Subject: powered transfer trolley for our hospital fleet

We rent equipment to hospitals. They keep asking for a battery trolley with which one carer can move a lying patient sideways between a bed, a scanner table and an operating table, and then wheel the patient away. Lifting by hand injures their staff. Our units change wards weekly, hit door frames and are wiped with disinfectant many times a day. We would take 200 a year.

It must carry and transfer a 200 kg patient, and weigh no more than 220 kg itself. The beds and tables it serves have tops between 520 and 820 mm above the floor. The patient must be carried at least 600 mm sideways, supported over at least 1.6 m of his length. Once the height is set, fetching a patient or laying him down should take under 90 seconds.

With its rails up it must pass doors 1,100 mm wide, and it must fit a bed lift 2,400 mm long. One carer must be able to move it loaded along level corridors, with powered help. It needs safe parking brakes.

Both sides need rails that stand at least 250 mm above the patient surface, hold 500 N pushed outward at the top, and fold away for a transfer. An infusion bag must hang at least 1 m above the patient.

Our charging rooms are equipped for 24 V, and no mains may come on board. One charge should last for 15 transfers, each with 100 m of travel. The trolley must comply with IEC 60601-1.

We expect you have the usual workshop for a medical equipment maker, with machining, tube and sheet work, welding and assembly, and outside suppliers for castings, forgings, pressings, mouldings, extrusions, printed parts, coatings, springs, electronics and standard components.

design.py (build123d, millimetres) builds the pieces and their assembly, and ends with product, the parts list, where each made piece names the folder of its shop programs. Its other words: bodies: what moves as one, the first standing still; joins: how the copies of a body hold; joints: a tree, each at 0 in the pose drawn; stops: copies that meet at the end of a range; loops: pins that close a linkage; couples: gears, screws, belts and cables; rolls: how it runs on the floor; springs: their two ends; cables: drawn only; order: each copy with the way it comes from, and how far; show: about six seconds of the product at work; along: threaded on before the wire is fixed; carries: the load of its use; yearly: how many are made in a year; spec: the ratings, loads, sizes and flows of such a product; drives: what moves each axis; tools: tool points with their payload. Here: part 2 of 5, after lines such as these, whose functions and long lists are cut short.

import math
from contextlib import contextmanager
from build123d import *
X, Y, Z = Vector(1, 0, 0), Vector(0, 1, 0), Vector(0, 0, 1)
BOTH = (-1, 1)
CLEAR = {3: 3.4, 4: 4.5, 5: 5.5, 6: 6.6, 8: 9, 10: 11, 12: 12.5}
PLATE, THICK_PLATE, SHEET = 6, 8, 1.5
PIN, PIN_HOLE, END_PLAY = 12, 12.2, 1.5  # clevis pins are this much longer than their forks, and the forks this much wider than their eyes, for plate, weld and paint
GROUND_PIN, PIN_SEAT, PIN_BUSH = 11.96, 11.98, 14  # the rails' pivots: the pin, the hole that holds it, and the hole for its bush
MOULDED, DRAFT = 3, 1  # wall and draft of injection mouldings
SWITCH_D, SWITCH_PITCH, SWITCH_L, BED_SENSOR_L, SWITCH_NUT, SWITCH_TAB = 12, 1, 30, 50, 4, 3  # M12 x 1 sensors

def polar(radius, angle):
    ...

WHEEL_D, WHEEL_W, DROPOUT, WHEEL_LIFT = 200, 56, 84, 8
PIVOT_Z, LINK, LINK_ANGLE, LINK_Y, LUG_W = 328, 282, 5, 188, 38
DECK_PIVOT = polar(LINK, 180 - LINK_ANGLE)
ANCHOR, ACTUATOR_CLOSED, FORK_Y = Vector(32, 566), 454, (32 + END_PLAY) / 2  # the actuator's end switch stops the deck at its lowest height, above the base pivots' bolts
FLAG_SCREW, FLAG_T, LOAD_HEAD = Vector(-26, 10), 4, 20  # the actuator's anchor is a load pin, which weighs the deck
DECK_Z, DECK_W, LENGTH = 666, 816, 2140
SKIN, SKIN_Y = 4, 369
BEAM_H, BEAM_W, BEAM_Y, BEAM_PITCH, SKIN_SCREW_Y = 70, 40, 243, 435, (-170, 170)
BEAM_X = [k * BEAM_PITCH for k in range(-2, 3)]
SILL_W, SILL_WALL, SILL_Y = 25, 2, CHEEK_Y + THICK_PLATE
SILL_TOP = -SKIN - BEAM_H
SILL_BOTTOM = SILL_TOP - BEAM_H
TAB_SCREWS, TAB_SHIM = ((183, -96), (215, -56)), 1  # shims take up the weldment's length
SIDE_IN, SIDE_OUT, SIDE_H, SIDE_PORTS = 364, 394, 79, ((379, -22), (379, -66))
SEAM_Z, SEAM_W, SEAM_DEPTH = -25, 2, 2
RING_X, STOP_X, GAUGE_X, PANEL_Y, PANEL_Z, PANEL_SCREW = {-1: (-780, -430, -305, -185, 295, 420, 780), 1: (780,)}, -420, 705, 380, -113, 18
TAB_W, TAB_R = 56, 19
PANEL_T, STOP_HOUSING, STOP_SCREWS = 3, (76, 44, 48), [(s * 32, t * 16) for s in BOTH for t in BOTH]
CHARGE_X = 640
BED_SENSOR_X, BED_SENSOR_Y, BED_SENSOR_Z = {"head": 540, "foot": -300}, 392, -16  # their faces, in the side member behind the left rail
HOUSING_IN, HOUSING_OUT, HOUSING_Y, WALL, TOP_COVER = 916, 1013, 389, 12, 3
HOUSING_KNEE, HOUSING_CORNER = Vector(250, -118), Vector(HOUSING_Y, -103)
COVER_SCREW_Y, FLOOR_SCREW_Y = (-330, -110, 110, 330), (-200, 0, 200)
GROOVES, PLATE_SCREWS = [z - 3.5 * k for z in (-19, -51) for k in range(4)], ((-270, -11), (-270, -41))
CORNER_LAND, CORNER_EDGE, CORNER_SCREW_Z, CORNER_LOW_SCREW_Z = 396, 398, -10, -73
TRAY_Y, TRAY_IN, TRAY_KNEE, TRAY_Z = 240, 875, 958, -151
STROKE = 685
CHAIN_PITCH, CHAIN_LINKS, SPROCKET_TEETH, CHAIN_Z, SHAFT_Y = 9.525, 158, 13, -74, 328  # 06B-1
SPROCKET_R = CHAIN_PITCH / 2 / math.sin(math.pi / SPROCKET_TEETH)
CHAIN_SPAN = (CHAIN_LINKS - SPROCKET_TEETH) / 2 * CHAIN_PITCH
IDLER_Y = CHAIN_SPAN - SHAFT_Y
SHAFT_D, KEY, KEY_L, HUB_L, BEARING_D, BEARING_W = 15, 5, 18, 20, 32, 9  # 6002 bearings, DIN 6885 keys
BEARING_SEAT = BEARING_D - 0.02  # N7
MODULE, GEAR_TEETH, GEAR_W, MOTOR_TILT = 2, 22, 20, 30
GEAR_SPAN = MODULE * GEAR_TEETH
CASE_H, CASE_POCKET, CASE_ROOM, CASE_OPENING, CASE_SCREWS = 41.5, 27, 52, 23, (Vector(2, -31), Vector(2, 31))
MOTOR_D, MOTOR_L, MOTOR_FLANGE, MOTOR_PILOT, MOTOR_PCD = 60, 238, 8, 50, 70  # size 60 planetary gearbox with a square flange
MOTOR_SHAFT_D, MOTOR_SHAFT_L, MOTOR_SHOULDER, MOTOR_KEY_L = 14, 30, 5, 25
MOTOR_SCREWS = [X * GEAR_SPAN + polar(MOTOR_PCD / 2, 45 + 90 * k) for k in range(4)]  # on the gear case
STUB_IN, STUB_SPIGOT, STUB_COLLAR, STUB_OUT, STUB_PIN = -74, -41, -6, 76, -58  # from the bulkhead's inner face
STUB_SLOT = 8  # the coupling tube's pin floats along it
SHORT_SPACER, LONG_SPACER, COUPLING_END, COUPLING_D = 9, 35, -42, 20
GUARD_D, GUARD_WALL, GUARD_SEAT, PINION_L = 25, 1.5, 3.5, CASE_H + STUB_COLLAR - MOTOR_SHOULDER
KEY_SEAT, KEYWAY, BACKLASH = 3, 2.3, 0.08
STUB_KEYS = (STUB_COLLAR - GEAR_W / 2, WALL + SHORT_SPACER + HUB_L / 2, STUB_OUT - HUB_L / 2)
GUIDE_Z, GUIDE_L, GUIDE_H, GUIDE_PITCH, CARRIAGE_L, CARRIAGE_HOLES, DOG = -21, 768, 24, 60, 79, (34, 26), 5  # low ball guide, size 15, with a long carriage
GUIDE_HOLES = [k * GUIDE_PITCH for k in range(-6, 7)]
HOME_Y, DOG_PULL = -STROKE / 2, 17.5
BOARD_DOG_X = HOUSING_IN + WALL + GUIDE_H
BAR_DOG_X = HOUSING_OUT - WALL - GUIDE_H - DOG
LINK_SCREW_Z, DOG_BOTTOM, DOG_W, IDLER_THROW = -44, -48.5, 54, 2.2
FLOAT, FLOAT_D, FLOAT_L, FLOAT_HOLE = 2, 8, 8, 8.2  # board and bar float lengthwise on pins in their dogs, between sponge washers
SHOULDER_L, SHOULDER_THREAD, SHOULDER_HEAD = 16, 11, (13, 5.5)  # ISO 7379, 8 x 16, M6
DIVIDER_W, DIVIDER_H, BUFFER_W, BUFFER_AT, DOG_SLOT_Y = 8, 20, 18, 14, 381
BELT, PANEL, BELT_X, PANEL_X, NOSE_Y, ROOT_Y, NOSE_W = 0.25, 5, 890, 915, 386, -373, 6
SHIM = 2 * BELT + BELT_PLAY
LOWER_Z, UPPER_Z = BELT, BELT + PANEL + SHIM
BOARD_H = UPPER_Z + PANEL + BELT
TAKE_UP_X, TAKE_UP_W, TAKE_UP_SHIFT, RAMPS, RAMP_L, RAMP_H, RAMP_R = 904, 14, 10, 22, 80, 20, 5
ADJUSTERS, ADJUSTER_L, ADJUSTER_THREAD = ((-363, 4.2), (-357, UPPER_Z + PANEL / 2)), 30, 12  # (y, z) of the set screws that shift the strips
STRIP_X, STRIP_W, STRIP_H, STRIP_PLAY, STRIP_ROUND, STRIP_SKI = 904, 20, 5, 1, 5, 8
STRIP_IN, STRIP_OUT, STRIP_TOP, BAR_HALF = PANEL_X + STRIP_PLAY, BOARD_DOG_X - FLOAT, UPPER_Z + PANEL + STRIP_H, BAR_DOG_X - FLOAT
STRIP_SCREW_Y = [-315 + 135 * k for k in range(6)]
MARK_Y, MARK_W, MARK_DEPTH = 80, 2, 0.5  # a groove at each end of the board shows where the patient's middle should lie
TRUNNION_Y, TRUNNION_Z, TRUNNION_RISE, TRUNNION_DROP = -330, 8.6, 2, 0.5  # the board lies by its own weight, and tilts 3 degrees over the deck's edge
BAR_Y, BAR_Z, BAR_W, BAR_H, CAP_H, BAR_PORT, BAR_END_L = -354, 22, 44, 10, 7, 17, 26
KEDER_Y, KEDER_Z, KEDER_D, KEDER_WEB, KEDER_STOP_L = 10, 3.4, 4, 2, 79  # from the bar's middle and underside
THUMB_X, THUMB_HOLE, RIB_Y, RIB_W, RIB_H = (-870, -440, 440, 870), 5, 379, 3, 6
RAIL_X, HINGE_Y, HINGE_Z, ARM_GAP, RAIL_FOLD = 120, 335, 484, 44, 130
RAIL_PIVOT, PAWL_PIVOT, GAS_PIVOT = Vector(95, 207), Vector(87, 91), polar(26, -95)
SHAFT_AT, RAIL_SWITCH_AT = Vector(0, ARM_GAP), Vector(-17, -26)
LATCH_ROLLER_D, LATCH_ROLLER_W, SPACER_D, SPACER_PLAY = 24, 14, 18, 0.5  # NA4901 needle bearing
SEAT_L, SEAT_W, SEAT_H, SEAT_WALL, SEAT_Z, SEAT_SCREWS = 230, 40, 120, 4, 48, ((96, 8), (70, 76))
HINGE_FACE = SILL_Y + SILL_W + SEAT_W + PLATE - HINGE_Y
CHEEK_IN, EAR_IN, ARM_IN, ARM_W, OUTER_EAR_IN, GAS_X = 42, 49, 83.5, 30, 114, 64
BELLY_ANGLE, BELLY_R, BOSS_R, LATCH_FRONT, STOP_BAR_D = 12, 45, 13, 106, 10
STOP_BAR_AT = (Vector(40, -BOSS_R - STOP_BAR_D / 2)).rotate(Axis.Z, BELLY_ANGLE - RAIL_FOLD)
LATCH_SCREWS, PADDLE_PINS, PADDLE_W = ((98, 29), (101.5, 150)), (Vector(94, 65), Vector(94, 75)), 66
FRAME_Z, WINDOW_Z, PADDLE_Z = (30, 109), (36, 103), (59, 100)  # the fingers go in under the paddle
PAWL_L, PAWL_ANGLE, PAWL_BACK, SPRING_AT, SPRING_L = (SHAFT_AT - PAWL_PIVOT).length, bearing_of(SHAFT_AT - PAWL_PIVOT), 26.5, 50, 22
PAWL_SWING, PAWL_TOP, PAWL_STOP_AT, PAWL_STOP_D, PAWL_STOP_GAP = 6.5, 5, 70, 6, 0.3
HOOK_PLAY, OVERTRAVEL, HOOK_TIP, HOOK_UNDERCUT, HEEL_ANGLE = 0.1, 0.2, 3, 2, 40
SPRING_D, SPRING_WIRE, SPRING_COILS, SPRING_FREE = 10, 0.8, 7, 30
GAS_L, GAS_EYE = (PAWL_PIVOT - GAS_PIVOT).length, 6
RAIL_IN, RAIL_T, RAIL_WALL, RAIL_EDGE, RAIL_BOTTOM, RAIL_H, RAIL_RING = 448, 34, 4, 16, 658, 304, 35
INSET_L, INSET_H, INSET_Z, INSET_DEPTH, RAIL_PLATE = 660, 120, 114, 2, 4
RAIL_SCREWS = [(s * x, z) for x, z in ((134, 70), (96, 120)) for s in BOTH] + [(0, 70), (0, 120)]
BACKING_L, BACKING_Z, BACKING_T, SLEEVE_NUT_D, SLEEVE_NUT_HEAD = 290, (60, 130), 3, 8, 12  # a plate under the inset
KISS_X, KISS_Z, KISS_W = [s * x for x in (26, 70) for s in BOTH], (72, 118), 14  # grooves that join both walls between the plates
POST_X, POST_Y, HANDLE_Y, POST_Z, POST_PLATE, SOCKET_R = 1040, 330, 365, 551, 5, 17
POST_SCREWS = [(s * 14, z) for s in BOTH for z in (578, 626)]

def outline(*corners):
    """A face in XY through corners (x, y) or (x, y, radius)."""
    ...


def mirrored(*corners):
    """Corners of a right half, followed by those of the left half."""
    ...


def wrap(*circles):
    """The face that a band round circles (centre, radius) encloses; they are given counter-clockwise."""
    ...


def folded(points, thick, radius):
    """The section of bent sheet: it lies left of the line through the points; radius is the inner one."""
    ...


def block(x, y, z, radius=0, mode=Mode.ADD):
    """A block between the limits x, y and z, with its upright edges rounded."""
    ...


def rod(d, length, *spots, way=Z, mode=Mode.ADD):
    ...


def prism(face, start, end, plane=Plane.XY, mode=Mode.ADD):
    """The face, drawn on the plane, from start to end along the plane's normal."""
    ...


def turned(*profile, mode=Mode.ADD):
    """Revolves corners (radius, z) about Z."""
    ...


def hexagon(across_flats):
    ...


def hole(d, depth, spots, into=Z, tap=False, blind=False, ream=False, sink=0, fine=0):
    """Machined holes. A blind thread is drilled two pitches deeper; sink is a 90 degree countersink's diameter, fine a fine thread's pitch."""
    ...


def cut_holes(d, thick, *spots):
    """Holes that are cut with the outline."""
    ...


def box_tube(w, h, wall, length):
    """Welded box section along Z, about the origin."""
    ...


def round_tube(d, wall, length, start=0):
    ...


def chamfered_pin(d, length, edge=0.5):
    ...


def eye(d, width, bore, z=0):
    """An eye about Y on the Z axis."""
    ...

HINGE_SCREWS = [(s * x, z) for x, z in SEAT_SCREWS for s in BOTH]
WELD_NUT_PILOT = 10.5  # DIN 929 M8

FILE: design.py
def make_cheek_plate():
    """Its origin is the deck pivot. The part above the sill's edge is welded to the sill."""
    edge = DECK_Z + SILL_BOTTOM - PIVOT_Z - DECK_PIVOT.Y
    with BuildPart() as p:
        extrude(outline((-31, edge + 58, 5), (-31, 90, 300), (-25, -20, 22), (18, -20, 20), (138, 62, 25), (195, edge, 10), (195, edge + 58, 5)), THICK_PLATE)
        hole(PIN_HOLE, THICK_PLATE, [(0, 0)], ream=True)
    return p.part


def tab_plan():
    return outline((170, -108, 4), (SILL_Y + SILL_W + 2, -108, 4), (SILL_Y + SILL_W + 2, -44, 4), (170, -44, 4))


def make_sill_tab():
    with BuildPart() as p:
        extrude(tab_plan(), THICK_PLATE)
        hole(8, THICK_PLATE, TAB_SCREWS, tap=True)
    return p.part


def make_tab_shim():
    """None, one or two go in, so that the side members alone space the bulkheads."""
    with BuildPart() as p:
        extrude(tab_plan(), TAB_SHIM)
        cut_holes(CLEAR[8], TAB_SHIM, *TAB_SCREWS)
    return p.part


def make_anchor_lug():
    top = DECK_Z + SILL_TOP - ANCHOR.Y
    with BuildPart() as p:
        extrude(outline((-ANCHOR.X - 18, top), (-ANCHOR.X - 18, top - 14, 8), (-10, -17, 15), (17, -17, 15), (17, 14, 15), (-ANCHOR.X + BEAM_W / 2, top + 30), (-ANCHOR.X + BEAM_W / 2, top)), THICK_PLATE)
        hole(PIN_HOLE, THICK_PLATE, [(0, 0)], ream=True)
        hole(5, THICK_PLATE, [FLAG_SCREW], tap=True)
    return p.part


def make_load_pin():
    """Its flag lies on the lug at z = 0, and is screwed to it; the head holds the amplifier."""
    length = 2 * (FORK_Y + THICK_PLATE) + END_PLAY
    with BuildPart() as p:
        turned((0, length), (PIN / 2 - 0.5, length), (PIN / 2 - 0.02, length - 0.5), (PIN / 2 - 0.02, 0), (LOAD_HEAD / 2, 0), (LOAD_HEAD / 2, -LOAD_HEAD, 1), (0, -LOAD_HEAD))
        prism(wrap(((0, 0), LOAD_HEAD / 2 + 1), (FLAG_SCREW, 7)), -FLAG_T, 0)
        cut_holes(CLEAR[5], FLAG_T, FLAG_SCREW - Z * FLAG_T)
    return p.part


def make_hinge_seat():
    with BuildPart() as p:
        box_tube(SEAT_W, SEAT_H, SEAT_WALL, SEAT_L)
        hole(WELD_NUT_PILOT, SEAT_WALL + 1, [(SEAT_W / 2, z - SEAT_Z, x) for x, z in HINGE_SCREWS], -X)
    return p.part


def tube_plug(w, h, wall):
    """An insert for a box section; its flange lies on the tube's end at z = 0."""
    with BuildPart() as p:  # its ribs are 1 mm oversize and fold over; they are drawn as a plain spigot
        block((-w / 2, w / 2), (-h / 2, h / 2), (0, 2), 1.5 * wall)
        block((wall - w / 2, w / 2 - wall), (wall - h / 2, h / 2 - wall), (-10, 0), 0.5 * wall)
        block((wall + 2 - w / 2, w / 2 - wall - 2), (wall + 2 - h / 2, h / 2 - wall - 2), (-10, 0), mode=Mode.SUBTRACT)
    return p.part


def make_support_sheet():
    with BuildPart() as p:
        block((0.5 - HOUSING_IN, HOUSING_IN - 0.5), (-SKIN_Y, SKIN_Y), (0, SKIN), 3)
        hole(CLEAR[3], SKIN, [(x, y, SKIN) for x in BEAM_X for y in SKIN_SCREW_Y], -Z, sink=6.9)
    return p.part


def side_member(side):
    """X is outward, Y up, and Z runs toward the head on the left side and toward the foot on the right."""
    with BuildPart() as p:
        with BuildSketch(Plane.XY.offset(-HOUSING_IN)):
            add(outline((SIDE_IN, -SKIN, 0.5), (SIDE_IN, -SIDE_H, 2), (SIDE_OUT - 3, -SIDE_H, 3), (SIDE_OUT, -63), (SIDE_OUT + 5, -62, 1), (DECK_W / 2, -47, 22), (SIDE_OUT + 5, -32, 1), (SIDE_OUT, -31),
                        (SIDE_OUT - 2, 0, 3), (SKIN_Y + 0.5, 0, 0.5), (SKIN_Y + 0.5, -SKIN)))
            add(Pos(RIB_Y, 0) * outline(*mirrored((RIB_W / 2 + 0.2, -RIB_H - 1.5), (RIB_W / 2 + 0.2, -1), (5.5, -1), (5.5, 1))), mode=Mode.SUBTRACT)
            add(outline((SIDE_IN + 3, -28, 2), (SIDE_IN + 3, -60, 2), (SIDE_OUT + 1, -60, 2), (SIDE_OUT + 9, -47, 16), (SIDE_OUT + 1, -35, 2), (SIDE_OUT - 4, -35, 2), (SIDE_OUT - 4, -28, 2)), mode=Mode.SUBTRACT)
            with Locations((SIDE_OUT, SEAM_Z)):
                RectangleRounded(2 * SEAM_DEPTH, SEAM_W, 0.5, mode=Mode.SUBTRACT)
            with Locations(*SIDE_PORTS):
                Circle(2.1, mode=Mode.SUBTRACT)
        extrude(amount=2 * HOUSING_IN)
        for s in BOTH:
            hole(5, 16, [(y, z, s * HOUSING_IN) for y, z in SIDE_PORTS], -s * Z, tap=True, blind=True)
        hole(4, 7, [(SIDE_IN + 5, -SIDE_H, side * x) for x in RING_X[side]], Y, tap=True, blind=True)
        if side > 0:
            hole(4, 7, [(SIDE_IN + 5, -SIDE_H, x + s * PANEL_SCREW) for x in (STOP_X, GAUGE_X, CHARGE_X) for s in BOTH], Y, tap=True, blind=True)
            hole(SWITCH_D, SIDE_OUT - SIDE_IN, [(SIDE_IN, BED_SENSOR_Z, x) for x in BED_SENSOR_X.values()], X, tap=True, fine=SWITCH_PITCH)
    return p.part


def make_side_member():
    return side_member(-1)


def make_nose_side_member():
    return side_member(1)


def make_belt_rib():
    """It anchors the lower belt: the tongue drops into the side member's groove, and the board keeps it down."""
    with BuildPart() as p:
        prism(outline(*mirrored((RIB_W / 2, -RIB_H - 1, 1), (RIB_W / 2, -1), (5, -1), (5, 0))), -BELT_X, BELT_X)
    return p.part


def make_bag_ring():
    with BuildPart() as p:
        turned((0, -6), (2, -6), (2, 0), (4, 0), (4, 2), (2, 4), (2, 8), (0, 8))
        add(Solid.make_torus(7, 1, Plane(origin=(0, 0, 14), z_dir=Y)))
    return p.part


def switch_bracket(width, screws=(), tip=0):
    """Its origin is the middle of the 22.3 mm panel hole, on the front. With a tip's radius it tapers."""
    top = -SIDE_H - PANEL_Z
    with BuildPart() as p:
        prism(folded([(0, -24), (0, top), (SIDE_IN - 3 - PANEL_Y, top)], PANEL_T, PANEL_T), -width / 2, width / 2, Plane.YZ)
        if tip:
            shoulder = top - 2 * PANEL_T - 2
            with BuildSketch(Plane.XZ.offset(-1)):
                add(outline(*mirrored((width / 2, top), (width / 2, shoulder), (0.7 * tip, 0.5 * tip))))
                Circle(tip)
            extrude(amount=width, mode=Mode.INTERSECT)
        rod(22.3, PANEL_T, way=-Y, mode=Mode.SUBTRACT)
        hole(CLEAR[4], PANEL_T, [(s * PANEL_SCREW, SIDE_IN + 5 - PANEL_Y, top) for s in BOTH], -Z)
        hole(CLEAR[3], PANEL_T, [(x, 0, z) for x, z in screws], -Y)
    return p.part


def make_switch_bracket():
    return switch_bracket(TAB_W, tip=TAB_R)


def make_stop_bracket():
    return switch_bracket(STOP_HOUSING[0] + 4, STOP_SCREWS)


def make_stop_housing():
    """It covers the contact block; its rim lies on the bracket's back."""
    w, h, rim, back = STOP_HOUSING[0] / 2, STOP_HOUSING[1] / 2, -PANEL_T, -PANEL_T - STOP_HOUSING[2]
    with BuildPart() as p:
        block((-w, w), (-h, h), (back, rim), 4)
        block((2 - w, w - 2), (2 - h, h - 2), (back + 2, rim), 2, Mode.SUBTRACT)
        rod(9, STOP_HOUSING[2], *[(*spot, back) for spot in STOP_SCREWS])
        rod(12, 6, (0, 0, back - 6))  # cable gland
        cut_holes(3, 8, *[(*spot, rim - 8) for spot in STOP_SCREWS])
        cut_holes(5.5, 8, (0, 0, back - 6))
    return p.part


def make_charging_socket():
    with BuildPart() as p:
        turned((0, -26), (11, -26), (11, 0), (14, 0), (14, 3, 1), (9.6, 3), (9.6, -12), (7.9, -12), (7.9, 1), (0, 1))
        cut_holes(2.4, 10, *[polar(4, 90 * k) - Z * 9 for k in range(3)])
    return p.part


def sensor(length):
    """A threaded barrel; its sensing face is at z = 0."""
    with BuildPart() as p:
        turned((0, 0), (SWITCH_D / 2 - 0.5, 0), (SWITCH_D / 2, -0.5), (SWITCH_D / 2, -length), (0, -length))
    return p.part


def make_switch_nut():
    with BuildPart() as p:
        extrude(hexagon(17), SWITCH_NUT)
        cut_holes(SWITCH_D, SWITCH_NUT, (0, 0))
    return p.part


def make_stop_button():
    with BuildPart() as p:
        turned((0, -14), (11, -14), (11, 0), (15, 0), (15, 9), (10, 10), (10, 17), (20, 18), (20, 27, 5), (0, 31))
    return p.part


def make_stop_contacts():
    with BuildPart() as p:
        rod(29, 6, (0, 0, -PANEL_T - 6))
        block((-14, 14), (-17, 17), (-44, -PANEL_T - 6), 2)
        rod(22, 15, (0, 0, -15), mode=Mode.SUBTRACT)
    return p.part


def make_battery_gauge():
    with BuildPart() as p:
        turned((0, -26), (11, -26), (11, 0), (23, 0), (23, 14, 3), (17, 14), (17, 12.5), (0, 12.5))
    return p.part


def make_gauge_nut():
    with BuildPart() as p:
        prism(hexagon(27), -PANEL_T - 5, -PANEL_T)
        rod(22, 5, (0, 0, -PANEL_T - 5), mode=Mode.SUBTRACT)
    return p.part


# ---------------------------------------------------------------- end housings; X is the product's Y, Y its height

def housing_wall():
    return outline(*mirrored(tuple(HOUSING_KNEE)[:2], tuple(HOUSING_CORNER)[:2], (HOUSING_Y, -TOP_COVER)))


def edge_holes(corner_screw_z):
    """The threads for top cover, floor and corner blocks in a housing wall's edges."""
    hole(3, 7, [(y, -TOP_COVER, WALL / 2) for y in COVER_SCREW_Y], -Y, tap=True, blind=True)
    hole(4, 10, [(y, HOUSING_KNEE.Y, WALL / 2) for y in FLOOR_SCREW_Y], Y, tap=True, blind=True)
    for s in BOTH:
        hole(4, 11, [(s * HOUSING_Y, z, WALL / 2) for z in corner_screw_z], -s * X, tap=True, blind=True)


def case_place(side):
    """A gear case on the bulkhead's inner face, in the bulkhead's coordinates."""
    return Pos(side * SHAFT_Y, CHAIN_Z) * Rot(0, 0, 90 + side * (90 - MOTOR_TILT))

def make_bulkhead():
    with BuildPart() as p:
        extrude(housing_wall(), WALL)
        shafts = [(s * SHAFT_Y, CHAIN_Z) for s in BOTH]
        cut_holes(BEARING_D - 4, WALL, *shafts)
        cut_holes(BEARING_SEAT, BEARING_W, *[(*c, WALL - BEARING_W) for c in shafts])
        hole(4, WALL, [(y, GUIDE_Z, WALL) for y in GUIDE_HOLES], -Z, tap=True)
        hole(10, WALL, [(s * IDLER_Y, CHAIN_Z - IDLER_THROW, WALL) for s in BOTH], -Z, tap=True)
        hole(5, WALL, [(case_place(s) * Pos(c + Z * WALL)).position for s in BOTH for c in (*CASE_SCREWS, *MOTOR_SCREWS)], -Z, tap=True)
        hole(CLEAR[5], WALL, [(s * y, z, WALL) for y, z in SIDE_PORTS for s in BOTH], -Z, sink=11.4)
        hole(CLEAR[8], WALL, [(s * y, z, WALL) for y, z in TAB_SCREWS for s in BOTH], -Z)
        edge_holes([CORNER_SCREW_Z])
    return p.part


GROOVE_W, GROOVE_DEPTH = 2, 0.6


def make_end_plate():
    with BuildPart() as p:
        extrude(housing_wall(), WALL)
        for z in GROOVES:
            block((-HOUSING_Y, HOUSING_Y), (z - GROOVE_W / 2, z + GROOVE_W / 2), (WALL - GROOVE_DEPTH, WALL), mode=Mode.SUBTRACT)
        hole(4, 8, [(y, GUIDE_Z) for y in GUIDE_HOLES], tap=True, blind=True)
        hole(10, WALL, [(s * IDLER_Y, CHAIN_Z - IDLER_THROW) for s in BOTH], tap=True)
        hole(3, 7, [(*spot, WALL) for spot in PLATE_SCREWS], -Z, tap=True, blind=True)
        hole(6, WALL, [(s * POST_Y + y, z - DECK_Z) for s in BOTH for y, z in POST_SCREWS], tap=True)
        edge_holes([CORNER_SCREW_Z, CORNER_LOW_SCREW_Z])
    return p.part


HOUSING_L, HOUSING_X = HOUSING_OUT - HOUSING_IN, (HOUSING_OUT + HOUSING_IN) / 2
WALL_X = (HOUSING_L - WALL) / 2


def corner_block(hand):
    with BuildPart() as p:
        with BuildSketch(Plane.XY.offset(-HOUSING_L / 2)):
            with BuildLine():
                Polyline((CORNER_EDGE, 0), (HOUSING_Y, 0), (HOUSING_Y, -SIDE_H), (CORNER_EDGE, -SIDE_H))
                ThreePointArc((CORNER_EDGE, -SIDE_H), (DECK_W / 2, -SIDE_H / 2), (CORNER_EDGE, 0))
            make_face()
        extrude(amount=HOUSING_L, dir=Z)
        fillet(p.edges().filter_by(Axis.Z).group_by(Axis.X)[-1], 1.5)
        spots = [(CORNER_SCREW_Z, x) for x in (-WALL_X, 0, WALL_X)] + [(CORNER_LOW_SCREW_Z, hand * WALL_X)]
        hole(8, DECK_W / 2 - CORNER_LAND, [(DECK_W / 2, *spot) for spot in spots], -X, blind=True)
        hole(CLEAR[4], CORNER_LAND - HOUSING_Y, [(CORNER_LAND, *spot) for spot in spots], -X)
    return p.part


def make_corner_block_right():
    return corner_block(1)


def make_corner_block_left():
    return corner_block(-1)


def make_buffer():
    with BuildPart() as p:  # a carriage ends against it
        block((-BUFFER_W / 2, BUFFER_W / 2), (-10, 10), (0, HOUSING_Y - (STROKE + CARRIAGE_L) / 2), 2)
    return p.part


def make_divider():
    """It carries the top cover's strip between the two slots."""
    with BuildPart() as p:
        block((-DIVIDER_W / 2, DIVIDER_W / 2), (-HOUSING_Y, HOUSING_Y), (-TOP_COVER - DIVIDER_H, -TOP_COVER))
        for s in BOTH:
            hole(4, 11, [(0, s * HOUSING_Y, CORNER_SCREW_Z)], -s * Y, tap=True, blind=True)
    return p.part


def make_top_cover():
    with BuildPart() as p:
        block((-HOUSING_L / 2, HOUSING_L / 2), (-HOUSING_Y, HOUSING_Y), (0, TOP_COVER))
        for x in (BOARD_DOG_X - HOUSING_X, BAR_DOG_X - HOUSING_X):
            block((x - 1, x + DOG + 1), (-DOG_SLOT_Y, DOG_SLOT_Y), (0, TOP_COVER), 3, Mode.SUBTRACT)
        hole(CLEAR[3], TOP_COVER, [(s * WALL_X, y, TOP_COVER) for s in BOTH for y in COVER_SCREW_Y], -Z, sink=6.9)
    return p.part


def make_housing_floor():
    line = [(-HOUSING_CORNER.X, HOUSING_CORNER.Y), (-HOUSING_KNEE.X, HOUSING_KNEE.Y), HOUSING_KNEE, HOUSING_CORNER]
    with BuildPart() as p:
        prism(folded(line[::-1], SHEET, SHEET), -HOUSING_L / 2, HOUSING_L / 2)
        rod(CLEAR[4], SHEET, *[(y, HOUSING_KNEE.Y, s * WALL_X) for y in FLOOR_SCREW_Y for s in BOTH], way=-Y, mode=Mode.SUBTRACT)
    return p.part


TRAY_TOP = HOUSING_KNEE.Y - 2 * SHEET - TRAY_Z  # the tray's lip lies under the floor, on the same screws


def make_end_tray():
    """It covers the sills' ends. Its origin is the middle of its inner lower edge."""
    knee, lip = TRAY_KNEE - TRAY_IN, HOUSING_OUT - TRAY_IN
    with BuildPart() as p:
        prism(folded([(0, 0), (knee, 0), (lip - 20, TRAY_TOP), (lip, TRAY_TOP)], SHEET, SHEET), 5 - TRAY_Y, TRAY_Y - 5, Plane.XZ)
        prism(folded([(-TRAY_Y, TRAY_TOP), (-TRAY_Y, 0), (TRAY_Y, 0), (TRAY_Y, TRAY_TOP)], SHEET, SHEET), 0, knee - 4, Plane.YZ)
        for s in BOTH:  # the side walls run on beside the slope
            prism(outline((0, 2 * SHEET), (knee, 2 * SHEET), (lip - 21, TRAY_TOP), (0, TRAY_TOP)), *sorted((s * TRAY_Y, s * (TRAY_Y - SHEET))), Plane.XZ)
        hole(CLEAR[4], SHEET, [(lip - WALL / 2, y, TRAY_TOP) for y in FLOOR_SCREW_Y])
    return p.part


# ---------------------------------------------------------------- transfer drives

def keyed_bore(d, start, end):
    rod(d, end - start, (0, 0, start), mode=Mode.SUBTRACT)
    block((0, d / 2 + KEYWAY), (-KEY / 2, KEY / 2), (start, end), mode=Mode.SUBTRACT)


def make_gear_case():
    """Its open side is at z = 0; the stub's axis is Z, and the motor's lies toward +X."""
    floor = -CASE_POCKET
    with BuildPart() as p:
        prism(outline((-31, -37, 30), (78, -37, 10), (78, 37, 10), (-31, 37, 30)), -CASE_H, 0)
        cut_holes(CASE_ROOM, CASE_POCKET, (0, 0, floor))
        cut_holes(BEARING_SEAT, BEARING_W, (0, 0, floor - BEARING_W))
        cut_holes(CASE_OPENING, CASE_H, (0, 0, -CASE_H))
        cut_holes(GUARD_D + 0.2, GUARD_SEAT, (0, 0, -CASE_H))
        cut_holes(MOTOR_PILOT, CASE_H, (GEAR_SPAN, 0, -CASE_H))
        hole(CLEAR[5], CASE_H, (*CASE_SCREWS, *MOTOR_SCREWS), -Z)
    return p.part


def make_case_plug():
    r = MOTOR_PILOT / 2
    with BuildPart() as p:  # its ribs are 1 mm oversize and fold over; they are drawn as a plain spigot
        turned((0, 0), (0, -2), (r + 2.5, -2, 1), (r + 2.5, 0), (r + 0.02, 0), (r + 0.02, 11), (r - 1, 12), (r - 2, 12), (r - 2, 0))
    return p.part


def spur_gear(bore, length):
    """What is longer than the teeth is a hub."""
    pitch_r = GEAR_SPAN / 2
    base, root, tip = pitch_r * math.cos(math.radians(20)), pitch_r - 1.25 * MODULE, pitch_r + MODULE
    involute = lambda r: math.degrees(math.tan(math.acos(base / r)) - math.acos(base / r))
    half = lambda r: 90 / GEAR_TEETH - math.degrees(BACKLASH / 2 / pitch_r) + involute(pitch_r) - involute(r)
    radii = [base + (tip - base) * f for f in (0, 0.15, 0.4, 0.7, 1)]
    with BuildPart() as p:
        with BuildSketch():
            with BuildLine():
                for k in range(GEAR_TEETH):
                    a, b = 360 / GEAR_TEETH * k, 360 / GEAR_TEETH * (k + 1)
                    Line(polar(root, a - half(base)), polar(base, a - half(base)))
                    Spline(*[polar(r, a - half(r)) for r in radii])
                    ThreePointArc(polar(tip, a - half(tip)), polar(tip, a), polar(tip, a + half(tip)))
                    Spline(*[polar(r, a + half(r)) for r in radii[::-1]])
                    Line(polar(base, a + half(base)), polar(root, a + half(base)))
                    ThreePointArc(polar(root, a + half(base)), polar(root, (a + b) / 2), polar(root, b - half(base)))
            make_face()
        extrude(amount=GEAR_W, dir=Z)
        rod(2 * bore, length)
        hole(bore, length, [(0, 0, length)], -Z, sink=bore + 1)
        keyed_bore(bore, 0, length)
    return p.part


def make_gear():
    return spur_gear(SHAFT_D, GEAR_W)


def make_pinion():
    return spur_gear(MOTOR_SHAFT_D, PINION_L)


def key_plan(length):
    return wrap((((KEY - length) / 2, 0), KEY / 2), (((length - KEY) / 2, 0), KEY / 2))


def key_seat(d, z, length):
    prism(Pos(0, z) * Rot(0, 0, 90) * key_plan(length), d / 2 - KEY_SEAT, d, Plane.YZ, Mode.SUBTRACT)


def make_drive_stub():
    r, collar = SHAFT_D / 2, WALL - BEARING_W
    seat, slip = r + 0.003, r - 0.015  # k5 under bearings and gear, f7 under sprocket and spacers
    with BuildPart() as p:
        turned((0, STUB_IN), (r - 0.6, STUB_IN), (r - 0.1, STUB_IN + 0.5), (r - 0.1, STUB_SPIGOT - 0.5), (seat, STUB_SPIGOT), (seat, STUB_COLLAR), (10, STUB_COLLAR), (10, collar),
               (seat, collar), (seat, WALL), (slip, WALL + 0.5), (slip, STUB_OUT - 0.8), (r - 0.5, STUB_OUT - 0.3), (0, STUB_OUT - 0.3))
        for z in STUB_KEYS:
            key_seat(SHAFT_D, z, KEY_L)
        hole(5, 12, [(0, 0, STUB_OUT - 0.3)], -Z, tap=True, blind=True)
        prism(Pos(0, STUB_PIN) * Rot(0, 0, 90) * key_plan(STUB_SLOT), -r, r, Plane.YZ, Mode.SUBTRACT)
    return p.part


def make_coupling_tube():
    with BuildPart() as p:
        round_tube(COUPLING_D, (COUPLING_D - SHAFT_D) / 2, 2 * (HOUSING_IN + COUPLING_END), -HOUSING_IN - COUPLING_END)
        hole(5, COUPLING_D, [(COUPLING_D / 2, 0, s * (HOUSING_IN + STUB_PIN)) for s in BOTH], -X)
    return p.part


def make_shaft_guard():
    """It stands still round the coupling tube. The holes let a punch at the spring pins."""
    half = HOUSING_IN - CASE_H + GUARD_SEAT - 0.5
    with BuildPart() as p:
        round_tube(GUARD_D, GUARD_WALL, 2 * half, -half)
        hole(7, GUARD_D, [(GUARD_D / 2, 0, s * (HOUSING_IN + STUB_PIN)) for s in BOTH], -X)
    return p.part


def make_gearmotor():
    """Planetary gearbox, brushless motor, brake and encoder; the flange is at z = 0."""
    r = MOTOR_D / 2
    with BuildPart() as p:
        block((-r, r), (-r, r), (-MOTOR_FLANGE, 0), 5)
        turned((0, 3), (MOTOR_PILOT / 2 - 0.02, 3), (MOTOR_PILOT / 2 - 0.02, 0), (r - 0.2, 0), (r - 0.2, -95), (r - 1.5, -96), (r - 1.5, -185), (r - 4, -186), (r - 4, -218), (r - 9, -219), (r - 9, -MOTOR_L, 3), (0, -MOTOR_L))
        prism(outline((-4, r - 6), (4, r - 6), (4, r + 2, 2), (-4, r + 2, 2)), -216, -188)  # the lever that frees the brake by hand
        cut_holes(17.1, 23, (0, 0, -20))
        cut_holes(CLEAR[5], MOTOR_FLANGE, *[spot - Vector(GEAR_SPAN, 0, MOTOR_FLANGE) for spot in MOTOR_SCREWS])
    return p.part


def make_gearmotor_shaft():
    r, end = MOTOR_SHAFT_D / 2, MOTOR_SHOULDER + MOTOR_SHAFT_L
    with BuildPart() as p:
        turned((0, -19.8), (8.5, -19.8), (8.5, MOTOR_SHOULDER), (r, MOTOR_SHOULDER), (r, end), (0, end))
        key_seat(MOTOR_SHAFT_D, end - MOTOR_SHAFT_L / 2, MOTOR_KEY_L)
        cut_holes(5, 12, (0, 0, end - 12))
    return p.part


def sprocket_teeth():
    rod(43.5, 5.3, (0, 0, -2.65))
    gap = wrap(((SPROCKET_R, 0), 3.25), ((SPROCKET_R + 5, 0), 5.2))
    extrude([Pos(0, 0, -3) * Rot(0, 0, 360 / SPROCKET_TEETH * k) * gap for k in range(SPROCKET_TEETH)], 6, dir=Z, mode=Mode.SUBTRACT)


def make_sprocket():
    with BuildPart() as p:
        sprocket_teeth()
        rod(28, HUB_L, (0, 0, -2.65))
        keyed_bore(SHAFT_D, -3, HUB_L)
    return p.part


IDLER_STAND, IDLER_CAP, IDLER_JOURNAL = GUIDE_H + DOG / 2, 8, 18


def make_idler_sprocket():
    with BuildPart() as p:
        sprocket_teeth()
        rod(28, 9.8, (0, 0, -4.9))
        cut_holes(IDLER_JOURNAL + 0.1, 10, (0, 0, -5))
    return p.part


def make_idler_hub():
    """Its bore is off centre. With the housing's floor off, one open spanner turns it to tension the chain, and another tightens its bolt."""
    r = IDLER_JOURNAL / 2
    with BuildPart() as p:
        prism(hexagon(24), -IDLER_STAND, -9)
        turned((0, -9), (r + 2, -9), (r + 2, -5), (r, -5), (r, 5), (r + 2, 5), (r + 2, IDLER_CAP), (0, IDLER_CAP))
        cut_holes(10.2, IDLER_STAND + IDLER_CAP, (IDLER_THROW, 0, -IDLER_STAND))
    return p.part


def make_chain():
    """From the drive sprocket at the origin to the idler along X."""
    run = CHAIN_SPAN / CHAIN_PITCH
    half = [Vector(k * CHAIN_PITCH, SPROCKET_R) if k < run else X * CHAIN_SPAN + polar(SPROCKET_R, 90 - (k - run) * 360 / SPROCKET_TEETH) for k in range(CHAIN_LINKS // 2)]
    band = lambda r: wrap(((0, 0), r), ((CHAIN_SPAN, 0), r)).outer_wire()
    with BuildPart() as p:  # its plates are drawn as two bands
        for start in (-5.4, 2.86):
            prism(Face(band(SPROCKET_R + 4.1), [band(SPROCKET_R - 4.1)]), start, start + 2.54)
        rod(6.35, 5.72, *[c - Z * 2.86 for c in half + [X * CHAIN_SPAN - c for c in half]])
    return p.part


LINK_SCREWS = [(s * CHAIN_PITCH / 2, LINK_SCREW_Z - CHAIN_Z - SPROCKET_R) for s in BOTH]


def make_chain_link():
    """The chain's attachment link: its origin is on the chain's pitch line, and its tab is screwed to a dog."""
    with BuildPart() as p:  # it takes the place of an outer link; it is drawn astride the chain
        block((-9, 9), (-3, 5), (-6.5, 6.5))
        block((-9, 9), (-3, 4.2), (-5.5, 5.5), mode=Mode.SUBTRACT)
        block((-9, 9), (4.5, LINK_SCREWS[0][1] + 4), (DOG / 2, DOG / 2 + 1.5))
        cut_holes(4.2, 2, *[(*spot, DOG / 2) for spot in LINK_SCREWS])
    return p.part


def make_guide_rail():
    with BuildPart() as p:
        prism(outline(*mirrored((7.5, 0), (7.5, 6), (5.5, 7.5), (5.5, 8.5), (7.5, 10), (7.5, 12.5))), -GUIDE_L / 2, GUIDE_L / 2, Plane.YZ)
        cut_holes(4.5, 13, *[(y, 0) for y in GUIDE_HOLES])
        cut_holes(7.5, 6, *[(y, 0, 7.2) for y in GUIDE_HOLES])
    return p.part


CARRIAGE_SCREWS = [(s * CARRIAGE_HOLES[0] / 2, t * CARRIAGE_HOLES[1] / 2) for s in BOTH for t in BOTH]


def make_guide_carriage():
    with BuildPart() as p:
        block((8 - CARRIAGE_L / 2, CARRIAGE_L / 2 - 8), (-17, 17), (4.5, GUIDE_H))
        block((-CARRIAGE_L / 2, CARRIAGE_L / 2), (-16.5, 16.5), (4.5, GUIDE_H - 1))
        prism(outline(*mirrored((7.6, 0), (7.6, 6.05), (5.6, 7.55), (5.6, 8.45), (7.6, 9.95), (7.6, 12.6))), -CARRIAGE_L, CARRIAGE_L, Plane.YZ, Mode.SUBTRACT)
        cut_holes(4, 6, *[(*c, GUIDE_H - 6) for c in CARRIAGE_SCREWS])
    return p.part


def dog(pull, shoulder, top, neck_y, neck_w):
    """It joins carriage, chain and load. X is the product's Y from the carriage's middle, Y its height."""
    block((-DOG_W / 2, DOG_W / 2), (DOG_BOTTOM, shoulder), (0, DOG), 2)
    block((neck_y - HOME_Y - neck_w / 2, neck_y - HOME_Y + neck_w / 2), (shoulder - 12, top), (0, DOG), 4)
    hole(4.1, DOG, [(y, GUIDE_Z + z) for y, z in CARRIAGE_SCREWS])
    hole(4, DOG, [(pull + y, LINK_SCREW_Z) for y, _ in LINK_SCREWS], tap=True)


def make_board_dog():
    """The board's trunnion slides up and down in its slot."""
    slot = [((TRUNNION_Y - HOME_Y, TRUNNION_Z + z), FLOAT_HOLE / 2) for z in (-TRUNNION_DROP, TRUNNION_RISE)]
    with BuildPart() as p:
        dog(DOG_PULL, STRIP_PLAY, BAR_Z - 2, TRUNNION_Y, 24)
        extrude(wrap(*slot), DOG, dir=Z, mode=Mode.SUBTRACT)
    return p.part


BAR_PORTS = [(BAR_Y + s * BAR_PORT, BAR_Z + BAR_H / 2) for s in BOTH]


def make_bar_dog():
    with BuildPart() as p:
        dog(-DOG_PULL, BAR_Z + BAR_H / 2, BAR_Z + BAR_H + 3, BAR_Y, 2 * BAR_PORT + 16)
        hole(FLOAT_HOLE, DOG, [(y - HOME_Y, z) for y, z in BAR_PORTS])
        cut_holes(SHOULDER_HEAD[0] + 2, DOG, (TRUNNION_Y - HOME_Y, TRUNNION_Z))  # the board's trunnion goes in through it
    return p.part


# ---------------------------------------------------------------- board

PANEL_END, TAKE_UP_Y = NOSE_Y - NOSE_W, ROOT_Y + NOSE_W
TAKE_UP = TAKE_UP_SHIFT * RAMP_H / RAMP_L
PANEL_ROOT = TAKE_UP_Y + TAKE_UP_W + TAKE_UP + RAMP_H
TRUNNION_SEAT = STRIP_OUT + FLOAT_L - SHOULDER_L


def ramps(x, y):
    """The corners of a row of ramps about x, which rise toward the head from y."""
    starts = [x + (k - RAMPS / 2) * RAMP_L for k in range(RAMPS)]
    return [corner for start in starts for corner in ((start, y, RAMP_R), (start + RAMP_L, y + RAMP_H, RAMP_R))]


def panel(sink):
    edge = ramps(0, PANEL_ROOT - RAMP_H)
    with BuildPart() as p:
        extrude(outline((-PANEL_X, PANEL_ROOT), (edge[0][0], PANEL_ROOT, RAMP_R), *edge, (PANEL_X, PANEL_ROOT), (PANEL_X, PANEL_END), (-PANEL_X, PANEL_END)), PANEL)
        hole(CLEAR[4], PANEL, [(s * STRIP_X, y) for s in BOTH for y in STRIP_SCREW_Y], sink=sink)
    return p.part


def make_lower_panel():
    return panel(9.2)


def make_upper_panel():
    return panel(0)


def make_take_up_strip():
    """It is drawn in the middle of its travel; pushed toward the foot, it tightens the belt."""
    back = TAKE_UP_Y + TAKE_UP_W
    edge = ramps(-TAKE_UP_SHIFT, back)
    with BuildPart() as p:
        extrude(outline((-TAKE_UP_X, TAKE_UP_Y), (-TAKE_UP_X, back), *edge, (edge[-1][0], back, RAMP_R), (TAKE_UP_X, back), (TAKE_UP_X, TAKE_UP_Y)), PANEL)
    return p.part


def make_nose_strip():
    """A belt slides round one at each edge of its panel."""
    with BuildPart() as p:
        prism(outline((0, 0), (NOSE_W, 0, PANEL / 2), (NOSE_W, PANEL, PANEL / 2), (0, PANEL)), -TAKE_UP_X, TAKE_UP_X)
    return p.part


def make_belt():
    """X is the product's Y, Y the height over its panel's underside."""
    loop = lambda more: wrap(*(((y, PANEL / 2), PANEL / 2 + more) for y in (ROOT_Y + PANEL / 2, NOSE_Y - PANEL / 2))).outer_wire()
    with BuildPart() as p:
        prism(Face(loop(BELT), [loop(0)]), -BELT_X, BELT_X)
    return p.part


def make_panel_shim():
    with BuildPart() as p:
        block((-STRIP_W / 2, STRIP_W / 2), (PANEL_ROOT, PANEL_END), (0, SHIM))
        cut_holes(CLEAR[4], SHIM, *[(0, y) for y in STRIP_SCREW_Y])
    return p.part


def end_strip(end):
    """It takes the dog's pull into the panels along their whole end. X is outward from its inner face, Y the height over the deck, and Z runs against end x the product's Y."""
    flange, out, seat = STRIP_X - STRIP_W / 2 - STRIP_IN, STRIP_OUT - STRIP_IN, UPPER_Z + PANEL
    spot = lambda x, y, z: (x, z, -end * y)
    with BuildPart() as p:
        prism(outline((0, STRIP_PLAY, 0.5), (out, STRIP_PLAY, 0.5), (out, STRIP_TOP, 1), (flange, STRIP_TOP, 1), (flange, seat), (0, seat)), *sorted((-end * ROOT_Y, -end * NOSE_Y)))
        top, ski = ((ROOT_Y, STRIP_TOP, STRIP_ROUND), (NOSE_Y, STRIP_TOP, STRIP_ROUND)), (NOSE_Y, STRIP_PLAY, STRIP_SKI)  # the nose rides up onto a mattress
        prism(outline(*[(z, -end * y, radius) for y, z, radius in (*top, ski, (ROOT_Y, STRIP_PLAY, 0))]), flange, out, Plane.YZ, Mode.INTERSECT)
        block((flange - 1, out + 1), (STRIP_TOP - MARK_DEPTH, STRIP_TOP + 1), (-end * MARK_Y - MARK_W / 2, -end * MARK_Y + MARK_W / 2), mode=Mode.SUBTRACT)
        hole(4, STRIP_H, [spot(STRIP_X - STRIP_IN, y, seat) for y in STRIP_SCREW_Y], Y, tap=True)
        hole(FLOAT_D, STRIP_OUT - TRUNNION_SEAT, [spot(out, TRUNNION_Y, TRUNNION_Z)], -X, blind=True)
        hole(6, SHOULDER_THREAD + 2, [spot(TRUNNION_SEAT - STRIP_IN, TRUNNION_Y, TRUNNION_Z)], -X, tap=True, blind=True)
        hole(4.3, out - ADJUSTER_THREAD, [spot(out, y, z) for y, z in ADJUSTERS], -X, blind=True)
        hole(4, ADJUSTER_THREAD, [spot(0, y, z) for y, z in ADJUSTERS], X, tap=True)
    return p.part


def make_end_strip_head():
    return end_strip(1)


def make_end_strip_foot():
    return end_strip(-1)


def make_keder():
    """It is welded onto the upper belt, and its bead lies in the belt bar's slot; its soft web gives as the board tilts. Its origin is on the bar's underside."""
    foot = BOARD_H - BAR_Z
    with BuildPart() as p:
        prism(outline(*mirrored((5, foot), (5, foot + 1.2, 0.5), (KEDER_WEB / 2, foot + 1.2, 1), (KEDER_WEB / 2, KEDER_Z))), -BELT_X, BELT_X)
        rod(KEDER_D, 2 * BELT_X, (0, KEDER_Z, -BELT_X))
    return p.part


def make_keder_stop():
    """It fills the slot between keder and dog, so that the upper belt can't wander."""
    with BuildPart() as p:
        rod(KEDER_D, KEDER_STOP_L)
    return p.part


def make_belt_bar():
    with BuildPart() as p:
        with BuildSketch(Plane.XY.offset(-BAR_HALF)):
            add(outline(*mirrored((BAR_W / 2, 0, 1), (BAR_W / 2, BAR_H, 0.5))))
            with Locations((KEDER_Y, KEDER_Z)):
                Circle(KEDER_D / 2 + 0.2, mode=Mode.SUBTRACT)
            with Locations((KEDER_Y, 0)):
                Rectangle(KEDER_WEB + 0.4, 2 * KEDER_Z, mode=Mode.SUBTRACT)
            with Locations([(s * BAR_PORT, BAR_H / 2) for s in BOTH]):
                Circle(2.1, mode=Mode.SUBTRACT)
        extrude(amount=2 * BAR_HALF)
        for s in BOTH:
            hole(5, 16, [(t * BAR_PORT, BAR_H / 2, s * BAR_HALF) for t in BOTH], -s * Z, tap=True, blind=True)
        hole(4, BAR_H, [(0, BAR_H, x) for x in THUMB_X], -Y, tap=True)
    return p.part


def make_clamp_cap():
    """Thumb screws draw it onto the belt bar, with the draw sheet between."""
    with BuildPart() as p:
        prism(outline(*mirrored((BAR_W / 2, 0, 0.5), (BAR_W / 2, CAP_H, 6))), -BAR_HALF, BAR_HALF)
        hole(THUMB_HOLE, CAP_H, [(0, CAP_H, x) for x in THUMB_X], -Y)
    return p.part


def make_bar_end():
    with BuildPart() as p:
        extrude(outline(*mirrored((BAR_W / 2 + 1, -1, 1), (BAR_W / 2 + 1, BAR_H + CAP_H, 7))), BAR_END_L)
        cut_holes(CLEAR[5], BAR_END_L, *[(s * BAR_PORT, BAR_H / 2) for s in BOTH])
        cut_holes(9, BAR_END_L, *[(s * BAR_PORT, BAR_H / 2, 4) for s in BOTH])
    return p.part


# ---------------------------------------------------------------- side rails; flat hinge pieces are drawn in (y, z) from the lower pivot

def make_hinge_plate():
    with BuildPart() as p:
        block((-OUTER_EAR_IN - 10, OUTER_EAR_IN + 10), (-10, 96), (0, PLATE), 6)
        cut_holes(CLEAR[8], PLATE, *HINGE_SCREWS)
    return p.part


def inner_ear(switch):
    with BuildPart() as p:
        extrude(outline((HINGE_FACE, -6), (STOP_BAR_AT.X - 12, STOP_BAR_AT.Y - 13, 10), (4, -40, 14), (16, 0, 20), (16, ARM_GAP + 12, 14), (HINGE_FACE, 88)), PLATE)
        cut_holes(STOP_BAR_D + 0.2, PLATE, STOP_BAR_AT)
        hole(PIN_SEAT, PLATE, [(0, 0)], ream=True)
        hole(PIN_BUSH, PLATE, [SHAFT_AT], ream=True)
        if switch:  # the folded middle arm covers it
            hole(SWITCH_D, PLATE, [RAIL_SWITCH_AT], tap=True, fine=SWITCH_PITCH)
        else:
            hole(6, PLATE, [GAS_PIVOT], tap=True)
    return p.part


def make_inner_ear():
    return inner_ear(False)


def make_switch_ear():
    return inner_ear(True)


def make_outer_ear():
    with BuildPart() as p:
        extrude(outline((HINGE_FACE, 22), (16, ARM_GAP - 16, 14), (16, ARM_GAP + 16, 14), (HINGE_FACE, 88)), PLATE)
        hole(PIN_BUSH, PLATE, [SHAFT_AT], ream=True)
    return p.part


def make_stop_bar():
    with BuildPart() as p:  # the folded rail rests on it
        rod(STOP_BAR_D, 2 * (EAR_IN + PLATE), (0, 0, -EAR_IN - PLATE))
    return p.part


HINGE_PIN_L, HINGE_SHAFT_L, ARM_X = 2 * (EAR_IN + PLATE + 0.1), 2 * (OUTER_EAR_IN + PLATE), ARM_IN + ARM_W / 2


def make_hinge_pin():
    with BuildPart() as p:
        chamfered_pin(GROUND_PIN, HINGE_PIN_L)
        for z, into in ((0, Z), (HINGE_PIN_L, -Z)):
            hole(8, 14, [(0, 0, z)], into, tap=True, blind=True)
    return p.part


def make_hinge_shaft():
    with BuildPart() as p:
        chamfered_pin(GROUND_PIN, HINGE_SHAFT_L)
        hole(4, PIN, [(PIN / 2, 0, HINGE_SHAFT_L / 2 + s * ARM_X) for s in BOTH], -X)
    return p.part


def make_spacer_pin():
    with BuildPart() as p:
        chamfered_pin(PIN, DROPOUT)
        for z, into in ((0, Z), (DROPOUT, -Z)):
            hole(6, 16, [(0, 0, z)], into, tap=True, blind=True)
    return p.part


def make_outer_arm():
    """Its origin is the upper shaft."""
    y, z = RAIL_PIVOT.X, RAIL_PIVOT.Y
    with BuildPart() as p:
        extrude(outline((-12, -13, 11), (y + 11, -2, 62), (y + 11, z + 11, 10.5), (y - 11, z + 11, 10.5), (y - 13, 22, 60), (-12, 11, 11)), ARM_W)
        hole(PIN_SEAT, ARM_W, [(0, 0, ARM_W), RAIL_PIVOT + Z * ARM_W], -Z, ream=True)
        hole(4, 25, [(y + 11, z, ARM_W / 2)], -X)
        hole(4, 25, [(0, 12.5, ARM_W / 2)], -Y)
    return p.part


def belly(inset, y):
    """The point at y on the middle arm's lower edge, or inset above it."""
    return y, y * math.tan(math.radians(BELLY_ANGLE)) - (BOSS_R - inset) / math.cos(math.radians(BELLY_ANGLE))

PAWL_PLACE = Pos(PAWL_PIVOT) * Rot(0, 0, PAWL_ANGLE)  # X runs from the pawl's pivot to the shaft, Y downward
SPRING_SEAT = PAWL_BACK + SPRING_L
PAWL_STOP = (PAWL_PLACE * Pos(PAWL_STOP_AT, PAWL_TOP - PAWL_STOP_GAP - PAWL_STOP_D / 2)).position


def make_middle_arm():
    """One of its two cheeks. Raised, its inner edge meets a spacer on the upper shaft."""
    top, edge = RAIL_PIVOT.Y + 11, SPACER_D / 2 + OVERTRAVEL
    with BuildPart() as p:
        extrude(outline((*belly(0, -BOSS_R), 10), (*belly(0, LATCH_FRONT), BELLY_R), (LATCH_FRONT, top, 10.5), (LATCH_FRONT - 22, top, 10.5), (LATCH_FRONT - 29, 135, 100), (66, 89, 25),
                        (edge, 61, 6), (edge, 27, 8), (-BOSS_R, 10, 10)), PLATE)
        cut_holes(CLEAR[6], PLATE, PAWL_PIVOT)
        hole(PIN_BUSH, PLATE, [(0, 0), RAIL_PIVOT], ream=True)
        hole(PAWL_STOP_D, PLATE, [PAWL_STOP])
        hole(CLEAR[4], PLATE, LATCH_SCREWS)
    return p.part


LATCH_BACK, LATCH_BOSS, LATCH_INNER, LATCH_TOP = 30, 11, LATCH_FRONT - MOULDED, RAIL_BOTTOM - HINGE_Z + 10


def standing(x, y, z, height, radius=1, mode=Mode.ADD):
    """A drafted boss or window between the limits y and z, from the plane at x; a negative height runs toward -X."""
    plan = outline(*((y[i], z[j], radius) for i, j in ((0, 0), (1, 0), (1, 1), (0, 1))))
    extrude(Plane.YZ.offset(x) * (plan if height > 0 else -plan), abs(height), taper=DRAFT, mode=mode)


def latch_section(inset, top=LATCH_TOP):
    """What lies behind the cover's face, or behind a line inset from it."""
    return outline(belly(inset, LATCH_BACK), (*belly(inset, LATCH_FRONT - inset), BELLY_R - inset), (LATCH_FRONT - inset, top), (LATCH_BACK, top))


def latch_room():
    """The room behind the cover's wall and its frame."""
    with BuildPart() as p:
        prism(latch_section(MOULDED), -CHEEK_IN, CHEEK_IN)
        standing(LATCH_INNER - 3, (WINDOW_Z[0] - 2, WINDOW_Z[1] + 3), (6.8 - CHEEK_IN, CHEEK_IN - 6.8), 7, 2.2)
    return p.part


def make_latch_cover():
    """Its screw holes and both edges are formed by slides."""
    seat = [(PAWL_PLACE * Pos(SPRING_AT + s * 5.4, SPRING_SEAT - step)).position for s, step in ((1, 0), (-1, 0), (-1, 4))]
    with BuildPart() as p:
        prism(latch_section(0), -CHEEK_IN, CHEEK_IN)
        standing(LATCH_FRONT - 4, FRAME_Z, (4 - CHEEK_IN, CHEEK_IN - 4), 8, 5)  # the frame round the paddle
        add(latch_room(), mode=Mode.SUBTRACT)
        standing(LATCH_FRONT + 4, WINDOW_Z, (-PADDLE_W / 2 - 0.7, PADDLE_W / 2 + 0.7), -4, 2, Mode.SUBTRACT)
        for s in BOTH:
            for x, y in LATCH_SCREWS:
                boss = outline((x - 3.6, y - 3.6, 3.4), (LATCH_FRONT, y - 3.8), (LATCH_FRONT, y + 3.8), (x - 3.6, y + 3.6, 3.4))
                prism(boss & latch_section(1), *sorted((s * CHEEK_IN, s * (CHEEK_IN - LATCH_BOSS))))
                cut_holes(3.2, LATCH_BOSS, (x, y, s * (CHEEK_IN - LATCH_BOSS / 2) - LATCH_BOSS / 2))
            with BuildPart():  # two ribs seat the spring on a slope with a lip
                standing(LATCH_FRONT, (-10, seat[2].Y + 2), (s * 3.5 - 1.6, s * 3.5 + 1.6), seat[0].X - 5 - LATCH_FRONT, 0)
                prism(outline(seat[0] + Vector(-10, -0.3), *seat, (LATCH_FRONT, seat[2].Y + 1), (LATCH_FRONT, 60), (seat[0].X - 10, 60)), -10, 10, mode=Mode.SUBTRACT)
                prism(latch_section(1), -10, 10, mode=Mode.INTERSECT)
    return p.part


def make_pawl():
    """The spring holds its throat against the roller, with its hook behind it. While the rail is down it waits on its stop pin,
    and the ramp on its nose lets the rail latch by itself. Pulled, its heel meets the lower hinge pin."""
    r = LATCH_ROLLER_D / 2
    hook = lambda y: (PAWL_L + r + HOOK_PLAY + y * math.tan(math.radians(HOOK_UNDERCUT)), y)
    heel = (-PAWL_PIVOT).rotate(Axis.Z, -PAWL_ANGLE - PAWL_SWING) - polar(PIN / 2, 90 - HEEL_ANGLE)
    heel_at = lambda y: (heel.X + (heel.Y - y) / math.tan(math.radians(HEEL_ANGLE)), y)
    tang = [(SPRING_AT + 2.5, PAWL_BACK), (SPRING_AT + 2.5, PAWL_BACK + 6, 1), (SPRING_AT - 2.5, PAWL_BACK + 6, 1), (SPRING_AT - 2.5, PAWL_BACK)]
    with BuildPart() as p:
        extrude(PAWL_PLACE * outline((0, -10), (45, PAWL_TOP, 30), (PAWL_STOP_AT + 8, PAWL_TOP, 8), (PAWL_L - r, r, 8), (*hook(r), r - 2), (*hook(-HOOK_TIP), 0.5), (hook(0)[0] + 3, -HOOK_TIP, 1),
                                     (*heel_at(r + 0.5), 1.5), (*heel_at(PAWL_BACK), 8), *tang, (SPRING_AT - 10, PAWL_BACK, 8), (0, 10)), PLATE)
        extrude(wrap((PAWL_PIVOT, 12), (PADDLE_PINS[0], 7)), PLATE)
        hole(PIN_HOLE, PLATE, [PAWL_PIVOT], ream=True)
        hole(4, PLATE, PADDLE_PINS)
    return p.part


PADDLE_BACK, PADDLE_FORK = LATCH_FRONT - 2, 8


def paddle_moulding():
    with BuildPart() as p:
        standing(PADDLE_BACK, PADDLE_Z, (-PADDLE_W / 2, PADDLE_W / 2), 3.5, 2)
        for s in BOTH:
            standing(PADDLE_BACK, (PADDLE_PINS[0].Y - 5, PADDLE_PINS[1].Y + 5), sorted((s * (PLATE / 2 + 0.05), s * (PADDLE_FORK - 1))), PADDLE_PINS[0].X - 6 - PADDLE_BACK)
    return p.part


def make_paddle():
    with BuildPart() as p:
        add(paddle_moulding())
        hole(4, 2 * PADDLE_FORK, [pin + Z * PADDLE_FORK for pin in PADDLE_PINS], -Z)
    return p.part


def make_pawl_spring():
    with BuildPart() as p:
        round_tube(SPRING_D, SPRING_WIRE, SPRING_L)
    return p.part


def eye_post(stand):
    top = stand + GAS_EYE + 0.3
    with BuildPart() as p:
        turned((0, 0), (7, 0), (7, stand), (4.97, stand), (4.97, top - 0.3), (4.67, top), (0, top))
        hole(6.2, top, [(0, 0, top)], -Z)
    return p.part


POST_STANDS = (GAS_X - GAS_EYE / 2 - 0.15 - EAR_IN - PLATE, GAS_X - GAS_EYE / 2 - 0.15 - CHEEK_IN - PLATE)


def make_short_eye_post():
    return eye_post(POST_STANDS[0])


def make_long_eye_post():
    return eye_post(POST_STANDS[1])


def make_gas_spring_body():
    with BuildPart() as p:
        turned((0, 6), (3, 6), (3, 11), (7.5, 13, 1), (7.5, 86, 1), (3.05, 86), (3.05, 20), (0, 20))
        eye(16, GAS_EYE, 10.05)
    return p.part


def make_gas_spring_rod():
    with BuildPart() as p:
        rod(6, GAS_L - 77, (0, 0, 71))
        eye(16, GAS_EYE, 10.05, GAS_L)
    return p.part


def make_rail_plate():
    """Its origin is the middle of the rail's lower edge."""
    with BuildPart() as p:
        extrude(outline(*mirrored((166, 18, 14), (110, 136, 14))), RAIL_PLATE)
        cut_holes(CLEAR[6], RAIL_PLATE, *RAIL_SCREWS)
    return p.part


def make_rail_lug():
    """Its origin is the middle arm's pivot on the rail."""
    face = RAIL_IN - RAIL_PLATE - HINGE_Y - RAIL_PIVOT.X
    with BuildPart() as p:
        extrude(outline((face, -13), (face, ARM_GAP + 16), (-12, ARM_GAP + 12, 11), (-12, -12, 11)), PLATE)
        hole(PIN_SEAT, PLATE, [(0, 0)], ream=True)
        hole(PIN_BUSH, PLATE, [SHAFT_AT], ream=True)
    return p.part


def inset_plan(more=0):
    x, top = INSET_L / 2 + more, INSET_H / 2 + more
    with BuildSketch() as plan:
        with BuildLine():
            for s in BOTH:
                ThreePointArc((s * (x - 28), INSET_Z - top), (s * x, INSET_Z), (s * (x - 28), INSET_Z + top))
                Line((28 - x, INSET_Z + s * top), (x - 28, INSET_Z + s * top))
        make_face()
        fillet(plan.vertices(), 12 + more)
    return plan.face()


def backing_plan(more=0):
    return outline(*mirrored((BACKING_L / 2 + more, BACKING_Z[0] - more, 8 + more), (BACKING_L / 2 + more, BACKING_Z[1] + more, 8 + more)))


def kiss_groove(inset):
    with BuildPart() as p:
        extrude(wrap(*[((0, z), KISS_W / 2 + inset) for z in KISS_Z]), RAIL_T - INSET_DEPTH - BACKING_T - 2 * RAIL_WALL + 2 + inset, dir=Z, taper=3)
        fillet(p.faces().sort_by(Axis.Z)[-1].edges(), 2 + inset / 4)
    return p.part


def rail_form(inset):
    """The rail's outer body, or with inset the room in it. X runs along it, Y up, Z outward from its middle."""
    bar = RAIL_H - RAIL_RING
    rim = outline(*mirrored((472, 0, 70), (576, RAIL_H, 82)))
    end_hole = [(527, bar, 47), (338, bar, 32), (335, 210, 45), (378, 157, 60), (392, 70, 38), (459, 70, 45)]
    openings = [outline(*[(s * x, z, r) for x, z, r in end_hole]) for s in BOTH] + [outline(*mirrored((0, 202, 400), (149, 226, 24), (152, bar, 18)))]
    grown = lambda face, by: face.outer_wire().offset_2d(by) if by else face.outer_wire()
    half = RAIL_T / 2 - inset
    with BuildPart() as p:
        prism(Face(grown(rim, -inset), [grown(o, inset) for o in openings]), -half, half)
        fillet([e for f in p.faces().filter_by(Plane.XY) for e in f.edges()], RAIL_EDGE - inset)
        extrude(Pos(0, 0, half) * inset_plan(8 + inset / 3), INSET_DEPTH, dir=-Z, taper=55, mode=Mode.SUBTRACT)
        extrude(Pos(0, 0, half - INSET_DEPTH) * backing_plan(1 + BACKING_T + 0.4 * inset), BACKING_T, dir=-Z, taper=45, mode=Mode.SUBTRACT)
        with Locations([(x, 0, -RAIL_T / 2) for x in KISS_X]):
            add(kiss_groove(inset), mode=Mode.SUBTRACT)
        back = p.faces().filter_by(Plane.XY).sort_by(Axis.Z)[0]
        fillet([edge for mouth in back.inner_wires().sort_by(SortBy.LENGTH)[:len(KISS_X)] for edge in mouth.edges()], 6 - inset)
    return p.part
